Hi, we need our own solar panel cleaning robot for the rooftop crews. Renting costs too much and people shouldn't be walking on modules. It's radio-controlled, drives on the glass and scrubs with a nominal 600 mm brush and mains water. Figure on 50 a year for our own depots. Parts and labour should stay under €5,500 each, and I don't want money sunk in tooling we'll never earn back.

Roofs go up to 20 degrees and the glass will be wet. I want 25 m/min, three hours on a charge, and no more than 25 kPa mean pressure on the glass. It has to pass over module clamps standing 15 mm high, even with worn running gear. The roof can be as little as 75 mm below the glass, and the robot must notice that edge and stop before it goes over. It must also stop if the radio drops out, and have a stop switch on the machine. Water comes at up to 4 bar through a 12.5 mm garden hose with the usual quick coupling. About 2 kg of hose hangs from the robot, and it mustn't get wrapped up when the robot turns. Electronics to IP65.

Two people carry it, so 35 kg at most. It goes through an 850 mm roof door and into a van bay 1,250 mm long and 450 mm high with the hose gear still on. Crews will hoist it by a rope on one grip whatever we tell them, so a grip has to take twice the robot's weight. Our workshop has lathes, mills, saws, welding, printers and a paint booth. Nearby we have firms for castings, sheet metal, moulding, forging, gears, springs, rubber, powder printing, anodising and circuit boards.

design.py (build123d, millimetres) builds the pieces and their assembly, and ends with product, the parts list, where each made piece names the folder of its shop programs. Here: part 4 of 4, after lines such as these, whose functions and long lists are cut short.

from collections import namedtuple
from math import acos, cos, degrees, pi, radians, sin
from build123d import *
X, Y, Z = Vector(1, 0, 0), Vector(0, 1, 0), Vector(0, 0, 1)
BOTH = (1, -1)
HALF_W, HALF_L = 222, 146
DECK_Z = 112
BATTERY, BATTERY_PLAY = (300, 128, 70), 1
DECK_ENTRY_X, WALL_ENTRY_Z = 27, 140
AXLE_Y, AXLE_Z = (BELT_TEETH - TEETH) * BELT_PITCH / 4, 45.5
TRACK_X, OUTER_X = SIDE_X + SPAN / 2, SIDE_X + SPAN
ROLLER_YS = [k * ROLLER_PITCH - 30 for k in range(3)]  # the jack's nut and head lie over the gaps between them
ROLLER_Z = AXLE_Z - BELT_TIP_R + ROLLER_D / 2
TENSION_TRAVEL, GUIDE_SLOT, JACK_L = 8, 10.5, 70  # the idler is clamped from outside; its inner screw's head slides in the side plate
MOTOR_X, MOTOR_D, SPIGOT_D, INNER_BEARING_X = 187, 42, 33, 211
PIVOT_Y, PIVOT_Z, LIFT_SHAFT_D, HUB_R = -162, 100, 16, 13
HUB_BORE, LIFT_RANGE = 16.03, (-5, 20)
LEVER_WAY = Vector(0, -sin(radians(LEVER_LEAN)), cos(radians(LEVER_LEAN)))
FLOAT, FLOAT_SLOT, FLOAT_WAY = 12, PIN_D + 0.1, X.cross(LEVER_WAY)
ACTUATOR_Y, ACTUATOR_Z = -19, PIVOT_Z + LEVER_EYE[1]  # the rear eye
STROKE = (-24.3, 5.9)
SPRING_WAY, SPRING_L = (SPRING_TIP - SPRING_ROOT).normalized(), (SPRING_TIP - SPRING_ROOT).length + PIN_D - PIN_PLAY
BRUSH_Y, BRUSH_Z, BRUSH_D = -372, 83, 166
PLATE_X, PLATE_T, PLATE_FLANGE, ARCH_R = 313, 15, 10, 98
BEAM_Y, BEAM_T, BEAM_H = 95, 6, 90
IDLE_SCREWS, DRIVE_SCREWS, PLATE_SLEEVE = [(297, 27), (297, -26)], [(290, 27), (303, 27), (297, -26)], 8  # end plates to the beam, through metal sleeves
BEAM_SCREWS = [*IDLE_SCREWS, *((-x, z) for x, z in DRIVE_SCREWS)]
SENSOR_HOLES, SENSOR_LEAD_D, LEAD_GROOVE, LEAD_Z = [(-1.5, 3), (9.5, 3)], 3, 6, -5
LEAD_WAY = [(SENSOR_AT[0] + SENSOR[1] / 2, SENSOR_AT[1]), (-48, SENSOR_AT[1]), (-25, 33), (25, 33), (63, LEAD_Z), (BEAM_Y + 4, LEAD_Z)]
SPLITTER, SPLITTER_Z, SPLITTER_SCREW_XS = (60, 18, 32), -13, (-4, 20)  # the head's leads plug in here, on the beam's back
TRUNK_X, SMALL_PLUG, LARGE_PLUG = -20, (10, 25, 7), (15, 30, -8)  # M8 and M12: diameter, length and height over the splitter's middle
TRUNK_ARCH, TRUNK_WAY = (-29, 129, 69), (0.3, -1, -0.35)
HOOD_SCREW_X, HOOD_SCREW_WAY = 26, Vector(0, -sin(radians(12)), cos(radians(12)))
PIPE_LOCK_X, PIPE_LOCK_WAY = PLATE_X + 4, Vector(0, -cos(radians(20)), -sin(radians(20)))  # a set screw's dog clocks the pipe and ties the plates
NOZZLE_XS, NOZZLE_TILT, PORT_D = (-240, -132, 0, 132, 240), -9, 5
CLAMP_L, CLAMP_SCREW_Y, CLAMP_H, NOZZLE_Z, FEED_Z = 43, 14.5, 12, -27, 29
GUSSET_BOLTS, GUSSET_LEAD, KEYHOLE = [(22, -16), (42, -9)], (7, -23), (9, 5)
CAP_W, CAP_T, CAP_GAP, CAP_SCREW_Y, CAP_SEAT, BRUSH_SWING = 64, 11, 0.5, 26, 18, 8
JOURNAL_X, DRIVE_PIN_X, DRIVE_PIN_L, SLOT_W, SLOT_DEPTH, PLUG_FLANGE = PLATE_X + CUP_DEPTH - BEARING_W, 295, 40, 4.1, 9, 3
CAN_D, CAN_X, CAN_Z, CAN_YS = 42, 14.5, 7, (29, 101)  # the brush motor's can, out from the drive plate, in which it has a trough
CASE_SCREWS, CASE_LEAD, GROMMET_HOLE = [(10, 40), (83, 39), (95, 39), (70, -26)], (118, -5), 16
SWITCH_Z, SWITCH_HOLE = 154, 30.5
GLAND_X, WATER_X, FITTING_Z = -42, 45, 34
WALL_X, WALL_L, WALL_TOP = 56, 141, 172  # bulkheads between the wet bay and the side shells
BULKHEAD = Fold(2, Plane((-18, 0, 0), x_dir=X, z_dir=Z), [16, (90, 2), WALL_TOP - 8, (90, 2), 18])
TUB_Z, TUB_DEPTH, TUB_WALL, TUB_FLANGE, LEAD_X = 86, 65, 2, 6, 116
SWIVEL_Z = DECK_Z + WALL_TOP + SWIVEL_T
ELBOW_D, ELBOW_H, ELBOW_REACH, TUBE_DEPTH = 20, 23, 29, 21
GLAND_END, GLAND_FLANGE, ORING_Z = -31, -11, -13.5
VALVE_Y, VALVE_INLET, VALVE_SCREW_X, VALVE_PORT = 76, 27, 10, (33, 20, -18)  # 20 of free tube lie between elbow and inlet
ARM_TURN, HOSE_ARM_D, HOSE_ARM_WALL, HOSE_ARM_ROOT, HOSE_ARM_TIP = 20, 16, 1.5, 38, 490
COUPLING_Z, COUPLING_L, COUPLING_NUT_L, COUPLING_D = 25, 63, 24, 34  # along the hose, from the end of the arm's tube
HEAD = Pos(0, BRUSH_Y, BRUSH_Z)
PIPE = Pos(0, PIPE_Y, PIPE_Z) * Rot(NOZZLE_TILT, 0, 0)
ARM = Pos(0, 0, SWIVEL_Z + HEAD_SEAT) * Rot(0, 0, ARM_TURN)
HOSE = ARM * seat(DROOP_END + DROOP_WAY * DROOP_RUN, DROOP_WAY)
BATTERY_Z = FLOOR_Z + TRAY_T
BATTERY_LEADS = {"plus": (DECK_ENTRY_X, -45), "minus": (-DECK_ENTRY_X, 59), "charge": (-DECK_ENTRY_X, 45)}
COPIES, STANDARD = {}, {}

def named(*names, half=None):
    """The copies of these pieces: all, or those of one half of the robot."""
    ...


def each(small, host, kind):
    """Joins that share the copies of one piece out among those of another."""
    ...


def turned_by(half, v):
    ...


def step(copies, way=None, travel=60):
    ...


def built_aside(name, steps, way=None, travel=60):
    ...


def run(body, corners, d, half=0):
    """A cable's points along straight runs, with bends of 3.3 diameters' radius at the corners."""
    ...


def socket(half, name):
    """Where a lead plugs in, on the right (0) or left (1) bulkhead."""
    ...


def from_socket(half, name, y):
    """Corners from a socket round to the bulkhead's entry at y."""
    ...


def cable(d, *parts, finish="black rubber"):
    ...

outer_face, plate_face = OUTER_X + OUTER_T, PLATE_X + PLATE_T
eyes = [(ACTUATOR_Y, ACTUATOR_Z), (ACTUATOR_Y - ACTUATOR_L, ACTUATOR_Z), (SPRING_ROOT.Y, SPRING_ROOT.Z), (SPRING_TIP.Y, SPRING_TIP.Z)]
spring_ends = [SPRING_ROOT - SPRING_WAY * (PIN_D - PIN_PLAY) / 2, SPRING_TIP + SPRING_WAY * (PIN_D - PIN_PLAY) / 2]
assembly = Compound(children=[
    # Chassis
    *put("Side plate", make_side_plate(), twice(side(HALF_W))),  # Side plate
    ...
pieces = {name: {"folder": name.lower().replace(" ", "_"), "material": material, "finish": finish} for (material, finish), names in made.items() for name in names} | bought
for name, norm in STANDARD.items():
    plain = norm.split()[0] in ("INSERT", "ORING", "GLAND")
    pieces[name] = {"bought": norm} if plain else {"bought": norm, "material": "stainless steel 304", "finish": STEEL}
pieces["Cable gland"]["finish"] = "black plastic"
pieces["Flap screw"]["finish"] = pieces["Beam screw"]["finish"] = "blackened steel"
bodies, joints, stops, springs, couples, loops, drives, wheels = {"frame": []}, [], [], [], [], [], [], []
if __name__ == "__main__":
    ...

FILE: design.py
    for k, (hand, end) in enumerate((("right", "front"), ("left", "rear"))):
        of, at, across = (lambda *names: named(*names, half=k)), (lambda *v: turned_by(k, v)), turned_by(k, X)
        hinge = lambda name, on, moves, point, axis, **more: {"name": name, "type": "hinge", "on": on, "moves": moves, "at": point, "axis": list(axis), **more}
        bodies[f"{hand} drive"] = of("Track motor shaft", "Drive shaft", "Drive bearing inner", "Seal sleeve", "Pulley key", "Drive pulley", "Pulley spacer", "Shaft washer", "Shaft screw")
        bodies[f"{hand} idler"] = of("Idler", "Idler bearing outer")
        joints += [hinge(f"{hand} track", "frame", f"{hand} drive", at(TRACK_X, AXLE_Y, AXLE_Z), X), hinge(f"{hand} idler", "frame", f"{hand} idler", at(TRACK_X, -AXLE_Y, AXLE_Z), X)]
        couples.append({"follows": f"{hand} idler", "drive": f"{hand} track", "between": of("Idler", "Drive pulley"), "belt": of("Track belt")[0]})
        for n, (y, roller) in enumerate(zip(ROLLER_YS, of("Roller")), 1):
            bodies[f"{hand} roller {n}"] = [roller]
            joints.append(hinge(f"{hand} roller {n}", "frame", f"{hand} roller {n}", at(TRACK_X, y, ROLLER_Z), X))
            couples.append({"follows": f"{hand} roller {n}", "drive": f"{hand} track", "between": [roller, *of("Drive pulley")], "belt": of("Track belt")[0]})
        wheels += [[f"{hand} track", *of("Drive pulley")], [f"{hand} idler", *of("Idler")]]
        pins = list(zip(of("Clevis pin"), of("Clevis clip")))
        bodies[f"{end} head"] = of(
            "Lift shaft", "Pivot screw", "Lift lever", "Lever pin", "Lift arm", "Arm pin", "Beam", "Gusset", "Gusset insert", "Gusset sleeve", "Gusset screw", "Arm bolt", "Arm nut",
            "Bridge", "Bridge insert", "Bridge screw", "Flap", "Flap strip", "Flap screw", "Idle plate", "Drive plate", "Plate sleeve", "Beam screw",
            "Edge sensor", "Sensor insert", "Sensor screw", "Lead splitter", "Splitter screw", "Bearing cup", "Motor cup", "Brush bearing outer", "Cup spacer", "Bearing cap", "Cup insert", "Cup screw",
            "Motor bracket", "Bracket screw", "Brush motor", "Brush motor screw", "Drive housing", "Housing insert", "Housing screw", "Housing grommet",
            "Hood", "Pipe bracket", "Hood insert", "Hood screw", "Spray pipe", "Pipe plug", "Plug seal", "Plug pin", "Pipe lock insert", "Pipe lock screw",
            "Nozzle saddle", "Clamp cap", "Feed cap", "Port seal", "Clamp screw", "Port insert", "Nozzle", "Feed fitting") + list(pins[3])
        bodies[f"{end} pin"] = list(pins[1])
        bodies[f"{end} brush"] = of("Brush", "Brush plug", "Brush stub", "Brush pin", "Drive stub", "Drive pin", "Brush bearing inner", "Brush motor shaft")
        bodies[f"{end} actuator"], bodies[f"{end} rod"] = of("Actuator"), of("Actuator rod")
        joints += [hinge(f"{end} head", "frame", f"{end} head", at(0, PIVOT_Y, PIVOT_Z), at(-1, 0, 0), range=list(LIFT_RANGE)),
                   hinge(f"{end} actuator", "frame", f"{end} actuator", at(0, *eyes[0]), at(-1, 0, 0), range=[-2, 3]),
                   {"name": f"{end} lift", "type": "slide", "on": f"{end} actuator", "moves": f"{end} rod", "at": at(0, *eyes[1]), "axis": at(0, -1, 0), "range": list(STROKE), "after": {f"{end} float.slide": 0}},
                   {"name": f"{end} float", "type": "turn-slide", "on": f"{end} head", "moves": f"{end} pin", "at": at(0, *eyes[1]), "axis": at(*FLOAT_WAY), "about": across,
                    "range": [0, FLOAT], "holds_by": "load"},
                   hinge(f"{end} brush", f"{end} head", f"{end} brush", at(0, BRUSH_Y, BRUSH_Z), at(-1, 0, 0))]
        loops.append({"between": [f"{end} rod", f"{end} pin"], "at": at(0, *eyes[1]), "axis": across})
        stops += [{"joint": f"{end} float.slide", "at": limit, "between": [pins[1][0], *of("Lift lever")]} for limit in (0, FLOAT)]
        springs.append({"copy": of("Lift spring")[0], "from": ["frame", at(*spring_ends[0])], "to": [f"{end} head", at(*spring_ends[1])]})
        # Track: 0.24 N m x 32 x 0.8, limited at 9 A; brush: 0.12 N m x 22.5 x 0.85, limited at 4.8 A.
        # At 2 N m the brush drive loses 21 W, and through its bracket, the beam and the vents it warms by 42 K dry; 20 N on the bristles ask under 1 N m.
        # The actuator has no brake: its screw locks itself
        drives += [{"joint": f"{hand} track", "by": of("Track motor", "Track motor shaft"), "rated": 6, "peak": 10, "speed": 750, "brake": True},
                   {"joint": f"{end} brush", "by": of("Brush motor", "Brush motor shaft"), "rated": 2, "peak": 3, "speed": 1600},
                   {"joint": f"{end} lift", "by": of("Actuator", "Actuator rod"), "rated": 400, "peak": 500, "speed": 8, "brake": True}]
    bodies["arm"] = named("Spindle", "Spindle clip", "Spacer ring-5", "Swivel bearing inner", "Elbow-1", "Swivel head", "Head washer", "Head screw", "Hose arm", "Arm lock insert", "Arm lock screw",
                          "Swivel lid", "Lid insert", "Lid screw", "Arm tube", "Hose plug", "Hose coupling", "Coupling nut")
    bodies["knob"] = named("Stop knob")
    joints += [hinge("swivel", "frame", "arm", [0, 0, SWIVEL_Z], Z),
               hinge("stop", "frame", "knob", [0, -HALF_L, DECK_Z + SWITCH_Z], Y, range=[0, 90], holds_by=named("Stop knob", "Stop switch"))]  # the switch's own detent
    moving = {copy for copies in bodies.values() for copy in copies}
    bodies["frame"] = [copy for copy in named(*COPIES) if copy not in moving]

    end_plates = [f"{plate}-{k}" for k in (1, 2) for plate in ("Idle plate", "Drive plate")]
    screwed_plates = [f"{'Idle' if x > 0 else 'Drive'} plate-{k}" for k in (1, 2) for x, _ in BEAM_SCREWS]
    cups, stubs = ([f"{name}-{k}" for k in (1, 2) for name in names] for names in (("Bearing cup", "Motor cup"), ("Brush stub", "Drive stub")))

    # Screws that touch a printed piece or go into its inserts have a dry nylon patch, DIN 267-28, as liquid threadlocker cracks ASA.
    # Every other screw in a metal thread takes medium threadlocker; the roller axles' inner screws take the strong grade, so that the outer ones come out first.
    pressed = [("Holder stud", "Tray"), ("Deck pin", ["Top bar-1", "Top bar-2"]), ("Deck entry", "Deck"), ("Drive bearing inner", "Drive shaft"),
               (["Drive bearing outer-1", "Drive bearing outer-3"], "Motor housing"), ("Shaft seal", "Motor housing"), ("Idler bearing outer", "Idler"),
               ("Idler bearing inner", "Idler axle"), ("Pivot bush", "Side plate"), ("Lever pin", "Lift shaft"), ("Arm pin", "Lift shaft"), ("Stand nut", "Actuator stand"),
               ("Gusset insert", "Gusset"), ("Bridge insert", "Bridge"), ("Sensor insert", end_plates),
               ("Brush bearing outer", cups), ("Brush bearing inner", stubs), ("Cup insert", "Idle plate"), ("Housing insert", "Drive plate"), ("Housing grommet", "Drive housing"),
               (["Brush pin-1", "Brush pin-3"], "Brush stub"), ("Brush pin", "Brush plug"), ("Brush pin", "Brush"), ("Drive pin", "Drive stub"), ("Drive pin", "Brush motor shaft"),
               ("Hood insert", "Pipe bracket"), ("Pipe lock insert", end_plates), ("Plug pin", "Pipe plug"),
               ("Foot nut", "Bulkhead"), ("Tab nut", "Bulkhead"), ("Wall entry", "Bulkhead"), ("Breather", "Bulkhead"), ("Standoff", "Bulkhead"), ("Board cover nut", "Bulkhead"), ("Shell nut", "Deck"),
               ("Swivel bearing outer", "Swivel housing"), ("Swivel bearing inner", "Spindle"), ("Arm lock insert", "Swivel head"), ("Lid insert", "Swivel head"),
               ("Arm tube", "Elbow-1"), ("Hose plug", "Arm tube"), ("Valve tube", "Elbow-2"), ("Valve tube", "Water valve")]
    joins = [join for small, host in pressed for join in each(small, host, "press")]
    ported = [*named("Nozzle saddle", "Feed cap", half=0), *named("Nozzle saddle", "Feed cap", half=1)]
    joins += [*each("Nozzle saddle", "Spray pipe", "clamp"), *each("Port insert", ported, "glue"), *each("Gusset sleeve", "Gusset", "glue"), *each("Plate sleeve", screwed_plates, "glue")]
    joins += [*each("Grip core", "Side shell", "glue"), *each("Shell sleeve", "Side shell", "glue")]
    joins += [*each("Receiver", "Bulkhead-1", "glue"), *each("Battery pad", "Battery", "glue")]  # by adhesive tape
    joins += each("Hose coupling", "Hose plug", "snap")

    def track_steps(k):
        of, out, rear = (lambda *names: named(*names, half=k)), turned_by(k, X), turned_by(k, Y)
        inward = turned_by(k, -X)
        bearing = lambda name, n: [of(f"{name} inner")[n], of(f"{name} outer")[n]]
        spacers = named("Spacer ring")[2 * k:2 * k + 2]
        return [
            step(of("Side plate")), step(of("Pivot bush"), inward, 10),
            *built_aside(f"drive unit {k + 1}", [
                step(of("Track motor", "Track motor shaft")), step(of("Drive shaft"), out, 20),
                *built_aside(f"motor housing {k + 1}", [step(of("Motor housing")), step(bearing("Drive bearing", 0), inward, 40), step(of("Shaft seal"), out, 10)], out, 120),
                step(of("Seal sleeve"), out, 90)], inward, 90),
            step(of("Motor screw"), out, 80), step(of("Pulley key"), rear, 90),
            step(of("Roller axle") + of("Post")[1:], out, 80),
            *built_aside(f"jack {k + 1}", [step(of("Post")[:1]), *built_aside(f"jack screw {k + 1}", [step(of("Jack screw")), step(of("Jack nut"), turned_by(k, -Y), JACK_L)], rear, JACK_L)], out, 80),
            step(of("Inner plate screw"), inward, 25),
            # The belt's rib lies in its wheels' grooves, so belt and wheels slide on and off together.
            *built_aside(f"belt set {k + 1}", [
                step(of("Track belt")), step(of("Drive pulley"), out, 60), step(of("Roller"), out, 60),
                *built_aside(f"idler {k + 1}", [
                    step(of("Idler")), step(bearing("Idler bearing", 0), inward, 12), step(of("Idler axle"), out, 60), step(of("Idler spacer"), out, 50), step(bearing("Idler bearing", 1), out, 12),
                    step(spacers[:1], inward, 10), step(spacers[1:], out, 10), step(of("Tension fork"), rear, 60), step(of("Inner idler screw"), inward, 20)], out, 70)], out, 85),
            step(of("Pulley spacer"), out, 25),
            *built_aside(f"outer plate {k + 1}", [step(of("Outer plate")), step(bearing("Drive bearing", 1), out, 12)], out, 20),
            step(of("Outer plate screw", "Outer idler screw", "Shaft washer"), out, 30), step(of("Shaft screw"), out, 20)]

    def bulkhead_steps(k):
        of, out, inward = (lambda *names: named(*names, half=k)), turned_by(k, X), turned_by(k, -X)
        return [
            step(of("Bulkhead")), step(of("Foot nut"), Z, 10), step(of("Tab nut"), -Z, 10), step(of("Wall entry", "Breather", "Standoff", "Board cover nut"), inward, 30),
            step([["Control board-1", "Power board-1"][k], *of("Track driver"), *named("Receiver")[k:]], out, 30), step(of("Board screw", "Driver screw"), out, 40)]

    def shell_steps(k):
        """All leads are laid and plugged on the standing robot before its sides are closed. For a fuse, the shell lifts off, and the cover draws out and up inside the handle."""
        of, out = (lambda *names: named(*names, half=k)), turned_by(k, X)
        return [
            {"group": f"board cover {k + 1}", "steps": [step(of("Board cover")), step(of("Shell gasket"), turned_by(k, -X), 12)]},
            {"put": [f"@board cover {k + 1}"], "path": [turned_by(k, X * (TUB_DEPTH - TUB_WALL)), list(Z * 220)]}, step(of("Board cover screw"), out, 80),
            *built_aside(f"side shell {k + 1}", [step(of("Side shell")), step(of("Grip core"), turned_by(k, Y), 220), step(of("Shell sleeve"), -Z, 15)], Z, 280),
            step(of("Shell screw"), Z, 230)]

    def cover_steps(k):
        """The cover draws out from under the pedestal and lifts off behind the head."""
        of, out = (lambda *names: named(*names, half=k)), turned_by(k, -Y)
        fitted = [step(of("Centre cover")), step([named("Stop switch", "Stop knob"), named("Charge socket")][k], out, 65), step(of("Cable gland", "Water fitting"), out, 40),
                  step(of("Panel nut", "Gland nut", "Fitting nut"), turned_by(k, Y), 50)]
        return [{"group": f"centre cover {k + 1}", "steps": fitted}, {"put": [f"@centre cover {k + 1}"], "path": [turned_by(k, v) for v in ((0, -64, 0), (0, 0, 280))]},
                step(of("Front screw"), out, 70), step(of("Roof screw"), Z, 30)]

    def head_steps(k):
        of, way = (lambda *names: named(*names, half=k)), (lambda v: turned_by(k, v))
        down = way((PIPE * Pos(0, 0, -1)).position - PIPE.position)
        up = [-c for c in down]

        def cup(name, n, outward):
            return [step(of(name)), step([of("Brush bearing inner")[n], of("Brush bearing outer")[n]], outward, 20)]

        def fitted_plate(name, n, inward):
            sleeves = [sleeve for sleeve, plate in zip(named("Plate sleeve"), screwed_plates) if plate in of(name)]
            return [step(of(name)), step(sleeves, way(Y), 12), step(of("Pipe lock insert")[n:n + 1], way(PIPE_LOCK_WAY), 12), step(of("Sensor insert")[2 * n:2 * n + 2], inward, 40),
                    step(of("Edge sensor")[n:n + 1], inward, 40), step(of("Sensor screw")[2 * n:2 * n + 2], inward, 40)]

        # The stub is pressed in while the cup is open at the back, where a tube bears on the bearing's inner ring; the motor's shaft slides into it later.
        drive_cup = [*cup("Motor cup", 1, way(-X)), step(of("Drive stub"), way(X), 20)]
        brush = [step(of("Brush")), step(of("Brush plug")[:1], way(X), 30), step(of("Brush plug")[1:], way(-X), 30), step(of("Brush stub"), way(X), 35), step(of("Brush pin"), way(-Y), 115),
                 *built_aside(f"idle cup {k + 1}", cup("Bearing cup", 0, way(X)), way(X), 20)]
        swung_in = {"put": [f"@brush {k + 1}"], "turn": {"at": way((-DRIVE_PIN_X, BRUSH_Y, BRUSH_Z)), "axis": way(Y), "angle": BRUSH_SWING},
                    "path": [way(X.rotate(Axis.Y, BRUSH_SWING) * 15), way(Z * -160)]}
        seals, inserts = of("Port seal"), of("Port insert")
        spray_bar = [
            step(of("Hood")), *built_aside(f"pipe bracket {k + 1}", [step(of("Pipe bracket")), step(of("Hood insert"), way(-HOOD_SCREW_WAY), 30)], way(HOOD_SCREW_WAY), 40),
            step(of("Hood screw"), way(-HOOD_SCREW_WAY), 50), step(of("Spray pipe"), way(X), 650)]
        for n, s in enumerate(BOTH):
            spray_bar += built_aside(f"pipe plug {k + 1}.{n + 1}", [step(of("Pipe plug")[n:n + 1]), step(of("Plug seal")[n:n + 1], way(-s * X), 10)], way(s * X), 20)
        spray_bar += [step(of("Plug pin"), up, 25), step(seals[:5], down, 20), step(seals[5:], up, 20), step(of("Clamp cap"), up, 30)]
        for holder, thread_insert, toward in zip(of("Nozzle saddle", "Feed cap"), inserts, [down] * 5 + [up]):
            spray_bar += built_aside(holder.lower(), [step([holder]), step([thread_insert], toward, 12)], toward, 30)
        spray_bar += [step(of("Clamp screw", "Nozzle"), down, 40), step(of("Feed fitting"), up, 15)]
        return [
            step(of("Beam")),
            *(s for n in (0, 1) for s in built_aside(f"gusset {k + 1}.{n + 1}", [
                step(of("Gusset")[n:n + 1]), step(of("Gusset insert")[4 * n:4 * n + 4], way(-Y), 12),
                step(of("Gusset sleeve")[4 * n:4 * n + 4:2], way(X), 20), step(of("Gusset sleeve")[4 * n + 1:4 * n + 4:2], way(-X), 20)], way(Y), 20)),
            *built_aside(f"bridge {k + 1}", [step(of("Bridge")), step(of("Bridge insert"), way(-Y), 12)], way(Y), 60),
            step(of("Gusset screw", "Bridge screw"), way(-Y), 25), step(of("Flap"), way(Y), 60), step(of("Flap strip"), way(Y), 60), step(of("Flap screw"), way(Y), 60),
            step(of("Lead splitter"), way(Y), 60), step(of("Splitter screw"), way(Y), 60),
            *built_aside(f"drive end {k + 1}", [
                *fitted_plate("Drive plate", 1, way(X)), step(of("Housing insert"), way(-X), 12),
                *built_aside(f"drive cup {k + 1}", drive_cup, way(-X), 50), step(of("Cup spacer"), way(-X), 20), step(of("Motor bracket"), way(X), 50),
                step(of("Brush motor", "Brush motor shaft"), way(-X), 50), step(of("Brush motor screw"), way(X), 50), step(of("Drive pin"), way(-Y), 130),
                *built_aside(f"drive housing {k + 1}", [step(of("Drive housing")), step(of("Housing grommet"), way(X), 8)], way(-X), 70),
                step(of("Housing screw"), way(-X), 50)], way(-X), 50),
            step(of("Beam screw")[len(IDLE_SCREWS):], way(Y), 60), step(of("Bracket screw"), way(-Y), 200),
            *built_aside(f"spray bar {k + 1}", spray_bar, way(X), 660),
            *built_aside(f"idle end {k + 1}", [*fitted_plate("Idle plate", 0, way(-X)), step(of("Cup insert"), -Z, 50)], way(X), 45),
            step(of("Beam screw")[:len(IDLE_SCREWS)], way(Y), 60), step(of("Pipe lock screw"), way(PIPE_LOCK_WAY), 20),
            {"group": f"brush {k + 1}", "steps": brush}, swung_in, step(of("Bearing cap"), -Z, 80), step(of("Cup screw"), -Z, 80)]

    # The spindle is pressed into the upper bearing against a tube on its inner ring. The lower bearing follows, pushed on both rings at once,
    # with the spindle's flange on the anvil and a split ring between that flange and the housing's neck.
    swivel_steps = [
        step(named("Swivel housing")), step(["Swivel bearing inner-2", "Swivel bearing outer-2"], Z, 15), step(named("Spindle"), Z, 75),
        step(["Swivel bearing inner-1", "Swivel bearing outer-1"], -Z, 35),
        step(["Spacer ring-5"], -Z, 25), step(named("Spindle clip"), -Z, 25), step(named("Swivel plate"), -Z, 25), step(named("Swivel screw"), -Z, 40),
        *built_aside("gland", [step(named("Swivel gland")), step(named("Swivel seal"), Z, 15)], -Z, 20),
        step(named("Gland washer"), -Z, 30), step(named("Gland screw"), -Z, 50), step(["Elbow-2"], -Z, 12),
        step(named("Valve tube"), Y, 90), step(named("Water valve"), Y, 60), step(named("Valve screw"), Z, 90)]

    def clevis_steps(k, n):
        return [step(named("Clevis pin", half=k)[n:n + 1], turned_by(k, -X), 60), step(named("Clevis clip", half=k)[n:n + 1], Z, 110)]

    top_steps = [step(named("Deck")), step(named("Shell nut"), -Z, 10), step(named("Deck entry", "Cover post", "Handle"), Z, 10), step(named("Cover post screw", "Handle screw"), -Z, 15)]
    for k in (0, 1):
        top_steps += built_aside(f"stand {k + 1}", [step(named("Actuator stand", half=k)), step(named("Stand nut", half=k), Z, 70)], Z, 60)
    top_steps += [step(named("Stand screw"), -Z, 15), *clevis_steps(0, 2), *clevis_steps(1, 2)]
    for k in (0, 1):
        top_steps += [step(named("Actuator", "Actuator rod", half=k), Z, 80), *clevis_steps(k, 0)]
    for k in (0, 1):
        top_steps += built_aside(f"bulkhead {k + 1}", bulkhead_steps(k), Z, 220)
    top_steps += [step(named("Foot screw"), -Z, 15), *built_aside("swivel", swivel_steps, Y, 220), step(named("Tab screw"), Z, 90),
                  step(named("Pedestal"), Z, 90), step(named("Pedestal screw"), Z, 90), step(["Elbow-1"], Z, 12)]

    order = [*built_aside("track 1", track_steps(0)), step(named("Top bar", "Low bar"), -X, 220), step(named("Bar screw", half=0), X, 90),
             *built_aside("track 2", track_steps(1), -X, 220), step(named("Bar screw", half=1), -X, 90),
             *built_aside("tray", [step(named("Tray")), step(named("Holder stud"), -Z, 20), step(named("Battery"), Z, 100), step(named("Battery pad"), Z, 30),
                                   step(named("Battery holder"), Z, 100), step(named("Holder nut"), Z, 100)], -Z, 110),
             *(step(named("Tray screw", half=k), turned_by(k, -Y), 40) for k in (0, 1)),
             step(named("Deck pin"), Z, 15), *built_aside("top", top_steps, Z, 20), step(named("Deck screw"), Z, 280)]
    for k in (0, 1):
        of, way = (lambda *names: named(*names, half=k)), (lambda v: turned_by(k, v))
        order += built_aside(f"lift frame {k + 1}", [
            step(of("Lift shaft")), step(of("Lift lever"), way(X), 250), step(of("Lever pin"), way(-LEVER_WAY), 35),
            step(of("Lift arm")[:1], way(X), 90), step(of("Lift arm")[1:], way(-X), 90), step(of("Arm pin"), Z, 90)], way(-Y), 60)
        order += [step(of("Pivot screw")[:1], way(X), 100), step(of("Pivot screw")[1:], way(-X), 100),
                  step(of("Lift spring"), way(SPRING_WAY), 200), *clevis_steps(k, 3), *clevis_steps(k, 1), *cover_steps(k)]
    order += [*shell_steps(0), *shell_steps(1)]
    for k in (0, 1):
        of, way = (lambda *names: named(*names, half=k)), (lambda v: turned_by(k, v))
        order += built_aside(f"head {k + 1}", head_steps(k), way(-Y), 80)
        for n, s in enumerate(BOTH):
            order += [step(of("Arm bolt")[2 * n:2 * n + 2], way(s * X), 60), step(of("Arm nut")[2 * n:2 * n + 2], way(-s * X), 15)]
        order += [step(of("Track cover"), way(X), 150), step(of("Cover screw"), way(X), 70)]
    along_arm, along_hose = list(Plane(ARM).x_dir * -1), list(Plane(HOSE).z_dir)
    order += [*built_aside("swivel head", [step(named("Swivel head")), step(named("Lid insert", "Arm lock insert"), Z, 12)], Z, 45),
              step(named("Head washer"), Z, 45), step(named("Head screw"), Z, 45), step(named("Hose arm"), along_arm, 50), step(named("Arm lock screw"), Z, 15),
              step(named("Arm tube"), along_arm, 490), step(named("Swivel lid"), Z, 10), step(named("Lid screw"), Z, 15),
              step(named("Hose plug"), along_hose, 20), step(named("Hose coupling", "Coupling nut"), along_hose, 30)]

    # Supply rails
    #   Battery, 25.6 V 20 Ah, 30 A: plus through the stop switch, minus direct, both 4 mm2, to the power board's XT60 and 30 A fuse. The stop switch cuts every rail that feeds a load.
    #   Charge rail, 29.2 V 10 A: 2 x 1.5 mm2 from the socket to the pack's charge port. Its 15 A fuse guards the lead; its diode keeps lead and socket dead without a charger.
    #   Drive rail, 24 V, 17 A rated, 28 A for seconds, about 5 A in steady washing: behind the power board's relay, which the controller drops on loss of radio.
    #     The controller first charges it through 22 ohms, and closes the relay when it reads within 2 V of the battery; a rail that stays up afterwards is a welded relay, and bars all driving.
    #   Control rail, 24 V, 3.2 A with both lifts stalled: a 5 A fuse on the power board, to the control board through the link cable. 5 V 1 A: the control board's converter.
    #   The power board's four fuses are blade fuses in holders.
    # Loads
    #   Track motors, 5.2 A rated and 9 A peak each: a track driver on the drive rail; one hybrid lead carries the phases, Hall sensors and brake.
    #   Brush motors, 3.2 A rated and 4.8 A peak each: a 7.5 A fuse and a MOSFET with shunt on the power board; 2 x 0.75 mm2 in the head's trunk lead.
    #   Lift actuators, 0.8 A each, limited at 1.4 A: an H-bridge on the control board, which also reads their potentiometers. Water valve, 0.25 A: a MOSFET on the control board.
    #   Edge sensors, 24 V 30 mA each, 5 x 0.25 mm2 in the trunk lead with their teach-in wire, and receiver, 5 V: inputs of the control board. Track drivers: speed, direction and brake signals from the control board.
    #     An echo from beyond the switching distance, no echo and a broken lead all count as an edge, and bar turning and all travel toward that end.
    #     So does a head that is raised over 5 degrees, by its potentiometer; at 5 degrees its bristles clear a module clamp, and its sensors still see.
    # Each trunk lead forks behind its gland, and its M12 plug, wired after the gland, parts the head from the chassis.
    # Leads are drawn along their shortest ways; those to the covers and the tray have 200 mm of slack for opening
    battery_top, switch_z, entry_z = BATTERY_Z + BATTERY[2] + 6, DECK_Z + SWITCH_Z, WALL_ENTRY_Z
    fixed = lambda d, corners, finish="black rubber": cable(d, run("frame", corners, d), finish=finish)
    # A lead that crosses the bay goes down through one deck entry and up through the other, so that the deck lies between it and the spring.
    under_spring = lambda y, d, rise=entry_z: [(s * DECK_ENTRY_X, y, z) for s in BOTH for z in ((entry_z if s > 0 else rise), DECK_Z - 4 - 3.3 * d)[::s]]
    across_bay = lambda d, right, left, y: fixed(d, from_socket(0, right, y) + under_spring(y, d) + from_socket(1, left, y)[::-1])
    within = lambda d, a, b: fixed(d, [a, (a[0] / abs(a[0]) * LEAD_X, *a[1:]), (b[0] / abs(b[0]) * LEAD_X, *b[1:]), b])
    plus, minus, charge = BATTERY_LEADS.values()
    cables = [
        fixed(6, [(*plus, battery_top), (*plus, switch_z), (8, -80, switch_z), (8, 42 - HALF_L, switch_z)], "red rubber"),
        fixed(6, [(-8, 42 - HALF_L, switch_z), (-8, -80, switch_z), (-32, -45, switch_z), (-32, -45, entry_z), *from_socket(1, "battery", -45)[::-1]], "red rubber"),
        fixed(6, [(*minus, battery_top), (*minus, entry_z), *from_socket(1, "battery", minus[1])[::-1]]),
        fixed(7, [(*charge, battery_top), (*charge, switch_z), (charge[0], 85, switch_z), (0, 112, switch_z), (0, HALF_L - 20, switch_z)]),
        across_bay(6, "link", "link", -73), across_bay(4, "left driver", "signal", -59), across_bay(6, "supply", "right driver", 73),
        within(6, socket(1, "left driver"), socket(1, "supply")), within(4, socket(0, "right driver"), socket(0, "signal")),
        within(3, socket(0, "receiver"), (WALL_X + BULKHEAD.t + 13, 24, DECK_Z + 95)),
        fixed(4, [*from_socket(0, "valve", 45), (38, 45, entry_z), (38, VALVE_Y, SWIVEL_Z - 20), (15, VALVE_Y, SWIVEL_Z - 20)]),
    ]
    valve_z = SWIVEL_Z + GLAND_END - ELBOW_H + VALVE_PORT[2]
    port = lambda s: (s * VALVE_PORT[0], VALVE_Y + VALVE_PORT[1])
    water_z, blue = DECK_Z + FITTING_Z, "#1a7fe0 plastic"
    cables += [fixed(8, [(*port(1), valve_z), (*port(1), 190), (WATER_X, 40, 190), (WATER_X, -50, 190), (WATER_X, -100, water_z), (WATER_X, 16 - HALF_L, water_z)], blue),
               fixed(8, [(*port(-1), valve_z), (*port(-1), 205), (-WATER_X, 100, water_z), (-WATER_X, HALF_L - 16, water_z)], blue)]
    for k, end in enumerate(("front", "rear")):
        s, at = 1 - 2 * k, (lambda *v: turned_by(k, v))
        point = lambda body, place, way: [[body, at(*place), at(*Vector(way).normalized())]]
        cables.append(fixed(7, [*from_socket(k, "motor", s * 87), at(DECK_ENTRY_X, 87, entry_z), at(DECK_ENTRY_X, 87, 100), at(DECK_ENTRY_X, AXLE_Y - 2, AXLE_Z + MOTOR_D / 2 - 1)]))
        y = (-87, 59)[k]
        cables.append(cable(4, run("frame", [*from_socket(0, f"{end} lift", y), (39, y, entry_z), (39, y, 165)], 4),
                            [[f"{end} actuator", [19, -s * 45, ACTUATOR_Z + 30], [-1, 0, 0]]]))
        fork, gland = at(GLAND_X, 14 - HALF_L, water_z), at(GLAND_X, -HALF_L - 22, water_z)
        on_head = lambda corners, d: run(f"{end} head", [(x, BRUSH_Y + y, BRUSH_Z + z) for x, y, z in corners], d, k)
        splitter_y, (lead_y, lead_z) = BEAM_Y + SPLITTER[1] / 2, (BEAM_Y + GUSSET_LEAD[0], GUSSET_LEAD[1])
        outlet = lambda e, plug, beyond=0: (e * (SPLITTER[0] / 2 + plug[1] + beyond), splitter_y, SPLITTER_Z + plug[2])
        for half, name, d in ((1, f"{end} brush", 5), (0, f"{end} sensors", 4)):
            across = [*under_spring(-101, d, water_z), (GLAND_X, -120, water_z)]
            way_in = across if half == k else [(GLAND_X, -101, entry_z)]
            cables.append(fixed(d, [*from_socket(half, name, -s * 101)[:-1], *(at(*corner) for corner in way_in), fork]))
        cables.append(cable(6, run("frame", [fork, gland], 6), point(f"{end} head", (HEAD * Pos(TRUNK_ARCH)).position, TRUNK_WAY),
                            point(f"{end} head", (TRUNK_X, BRUSH_Y + splitter_y, BRUSH_Z + SPLITTER_Z + SPLITTER[2] / 2 + LARGE_PLUG[1]), -Z)))
        cables.append(cable(5, on_head([outlet(-1, LARGE_PLUG), outlet(-1, LARGE_PLUG, 15), (-110, lead_y, lead_z - 1.7), (-235, lead_y, lead_z - 1.7), (-280, *CASE_LEAD),
                                        (-plate_face - CAN_X, *CASE_LEAD), (-plate_face - CAN_X, CAN_YS[1], CASE_LEAD[1])], 5)))
        for e in BOTH:
            groove = [(e * (PLATE_X + LEAD_GROOVE - SENSOR_LEAD_D / 2), y, z) for y, z in LEAD_WAY]
            cables.append(cable(SENSOR_LEAD_D, on_head([*groove, (e * 270, *LEAD_WAY[-1]), (e * 215, lead_y, lead_z + 2.7), (e * 110, lead_y, lead_z + 2.7),
                                                        outlet(e, SMALL_PLUG, 15), outlet(e, SMALL_PLUG)], SENSOR_LEAD_D), finish="#9a9fa5 rubber"))
        feed = HEAD * PIPE * Pos(0, 0, FEED_Z + 15.5)
        cables.append(cable(8, point("frame", (WATER_X, -HALF_L - 10, water_z), -Y), point("frame", (66, -232, (183, 166)[k]), (0.1, -0.75, (0.7, 0.3)[k])),
                            point(f"{end} head", (42, -372, (256, 224)[k]), (-0.35, -1, (0, 0.2)[k])), point(f"{end} head", feed.position, -Plane(feed).z_dir), finish=blue))

    inlet, valve_out = (HOSE * Pos(0, 0, COUPLING_Z + COUPLING_L + COUPLING_NUT_L / 2)).position, (*port(1), valve_z + 3)
    product = {
        "name": "Solar panel cleaning robot", "yearly": 50,
        "pieces": pieces, "bodies": bodies, "joins": joins, "joints": joints, "stops": stops, "springs": springs, "loops": loops, "couples": couples, "drives": drives,
        "rolls": {"along": [0, -1, 0], "wheels": wheels},
        "tools": [{"on": "Hose arm-1", "at": list((ARM * Pos(-HOSE_ARM_TIP, 0, ELBOW_H)).position), "payload_kg": 2}],  # the hanging garden hose
        "cables": cables, "order": order,
        "show": [{"move": {"front lift": -24, "rear lift": -24, "front float.slide": 0, "rear float.slide": 0}, "seconds": 1},
                 {"move": {"front lift": STROKE[1], "front float.slide": FLOAT / 2 + 0.1, "rear lift": -6, "front brush": 720, "rear brush": 720, "swivel": -40}, "seconds": 1},
                 {"move": {"roll": 700, "front brush": 3600, "rear brush": 3600, "swivel": -100}, "seconds": 2, "steady": True},
                 {"move": {"front lift": -6, "front float.slide": 0, "rear lift": STROKE[1], "rear float.slide": FLOAT / 2 + 0.1, "front brush": 4320, "rear brush": 4320}, "seconds": 0.6},
                 {"move": {"roll": 0, "front brush": 7200, "rear brush": 7200, "swivel": 60}, "seconds": 2, "steady": True}],
        "spec": {"grams": 30000, "volts": 25.6, "ip": 65, "run_hours": 3,
                 "flows": [{"of": "water", "bar": 4, "in": list(inlet), "out": list(valve_out), "bore": 5},
                           {"of": "water", "bar": 4, "in": list((HEAD * PIPE * Pos(0, 0, FEED_Z + 2)).position), "out": list((HEAD * PIPE * Pos(NOZZLE_XS[0], 0, NOZZLE_Z - 9)).position), "bore": 3}]},
    }
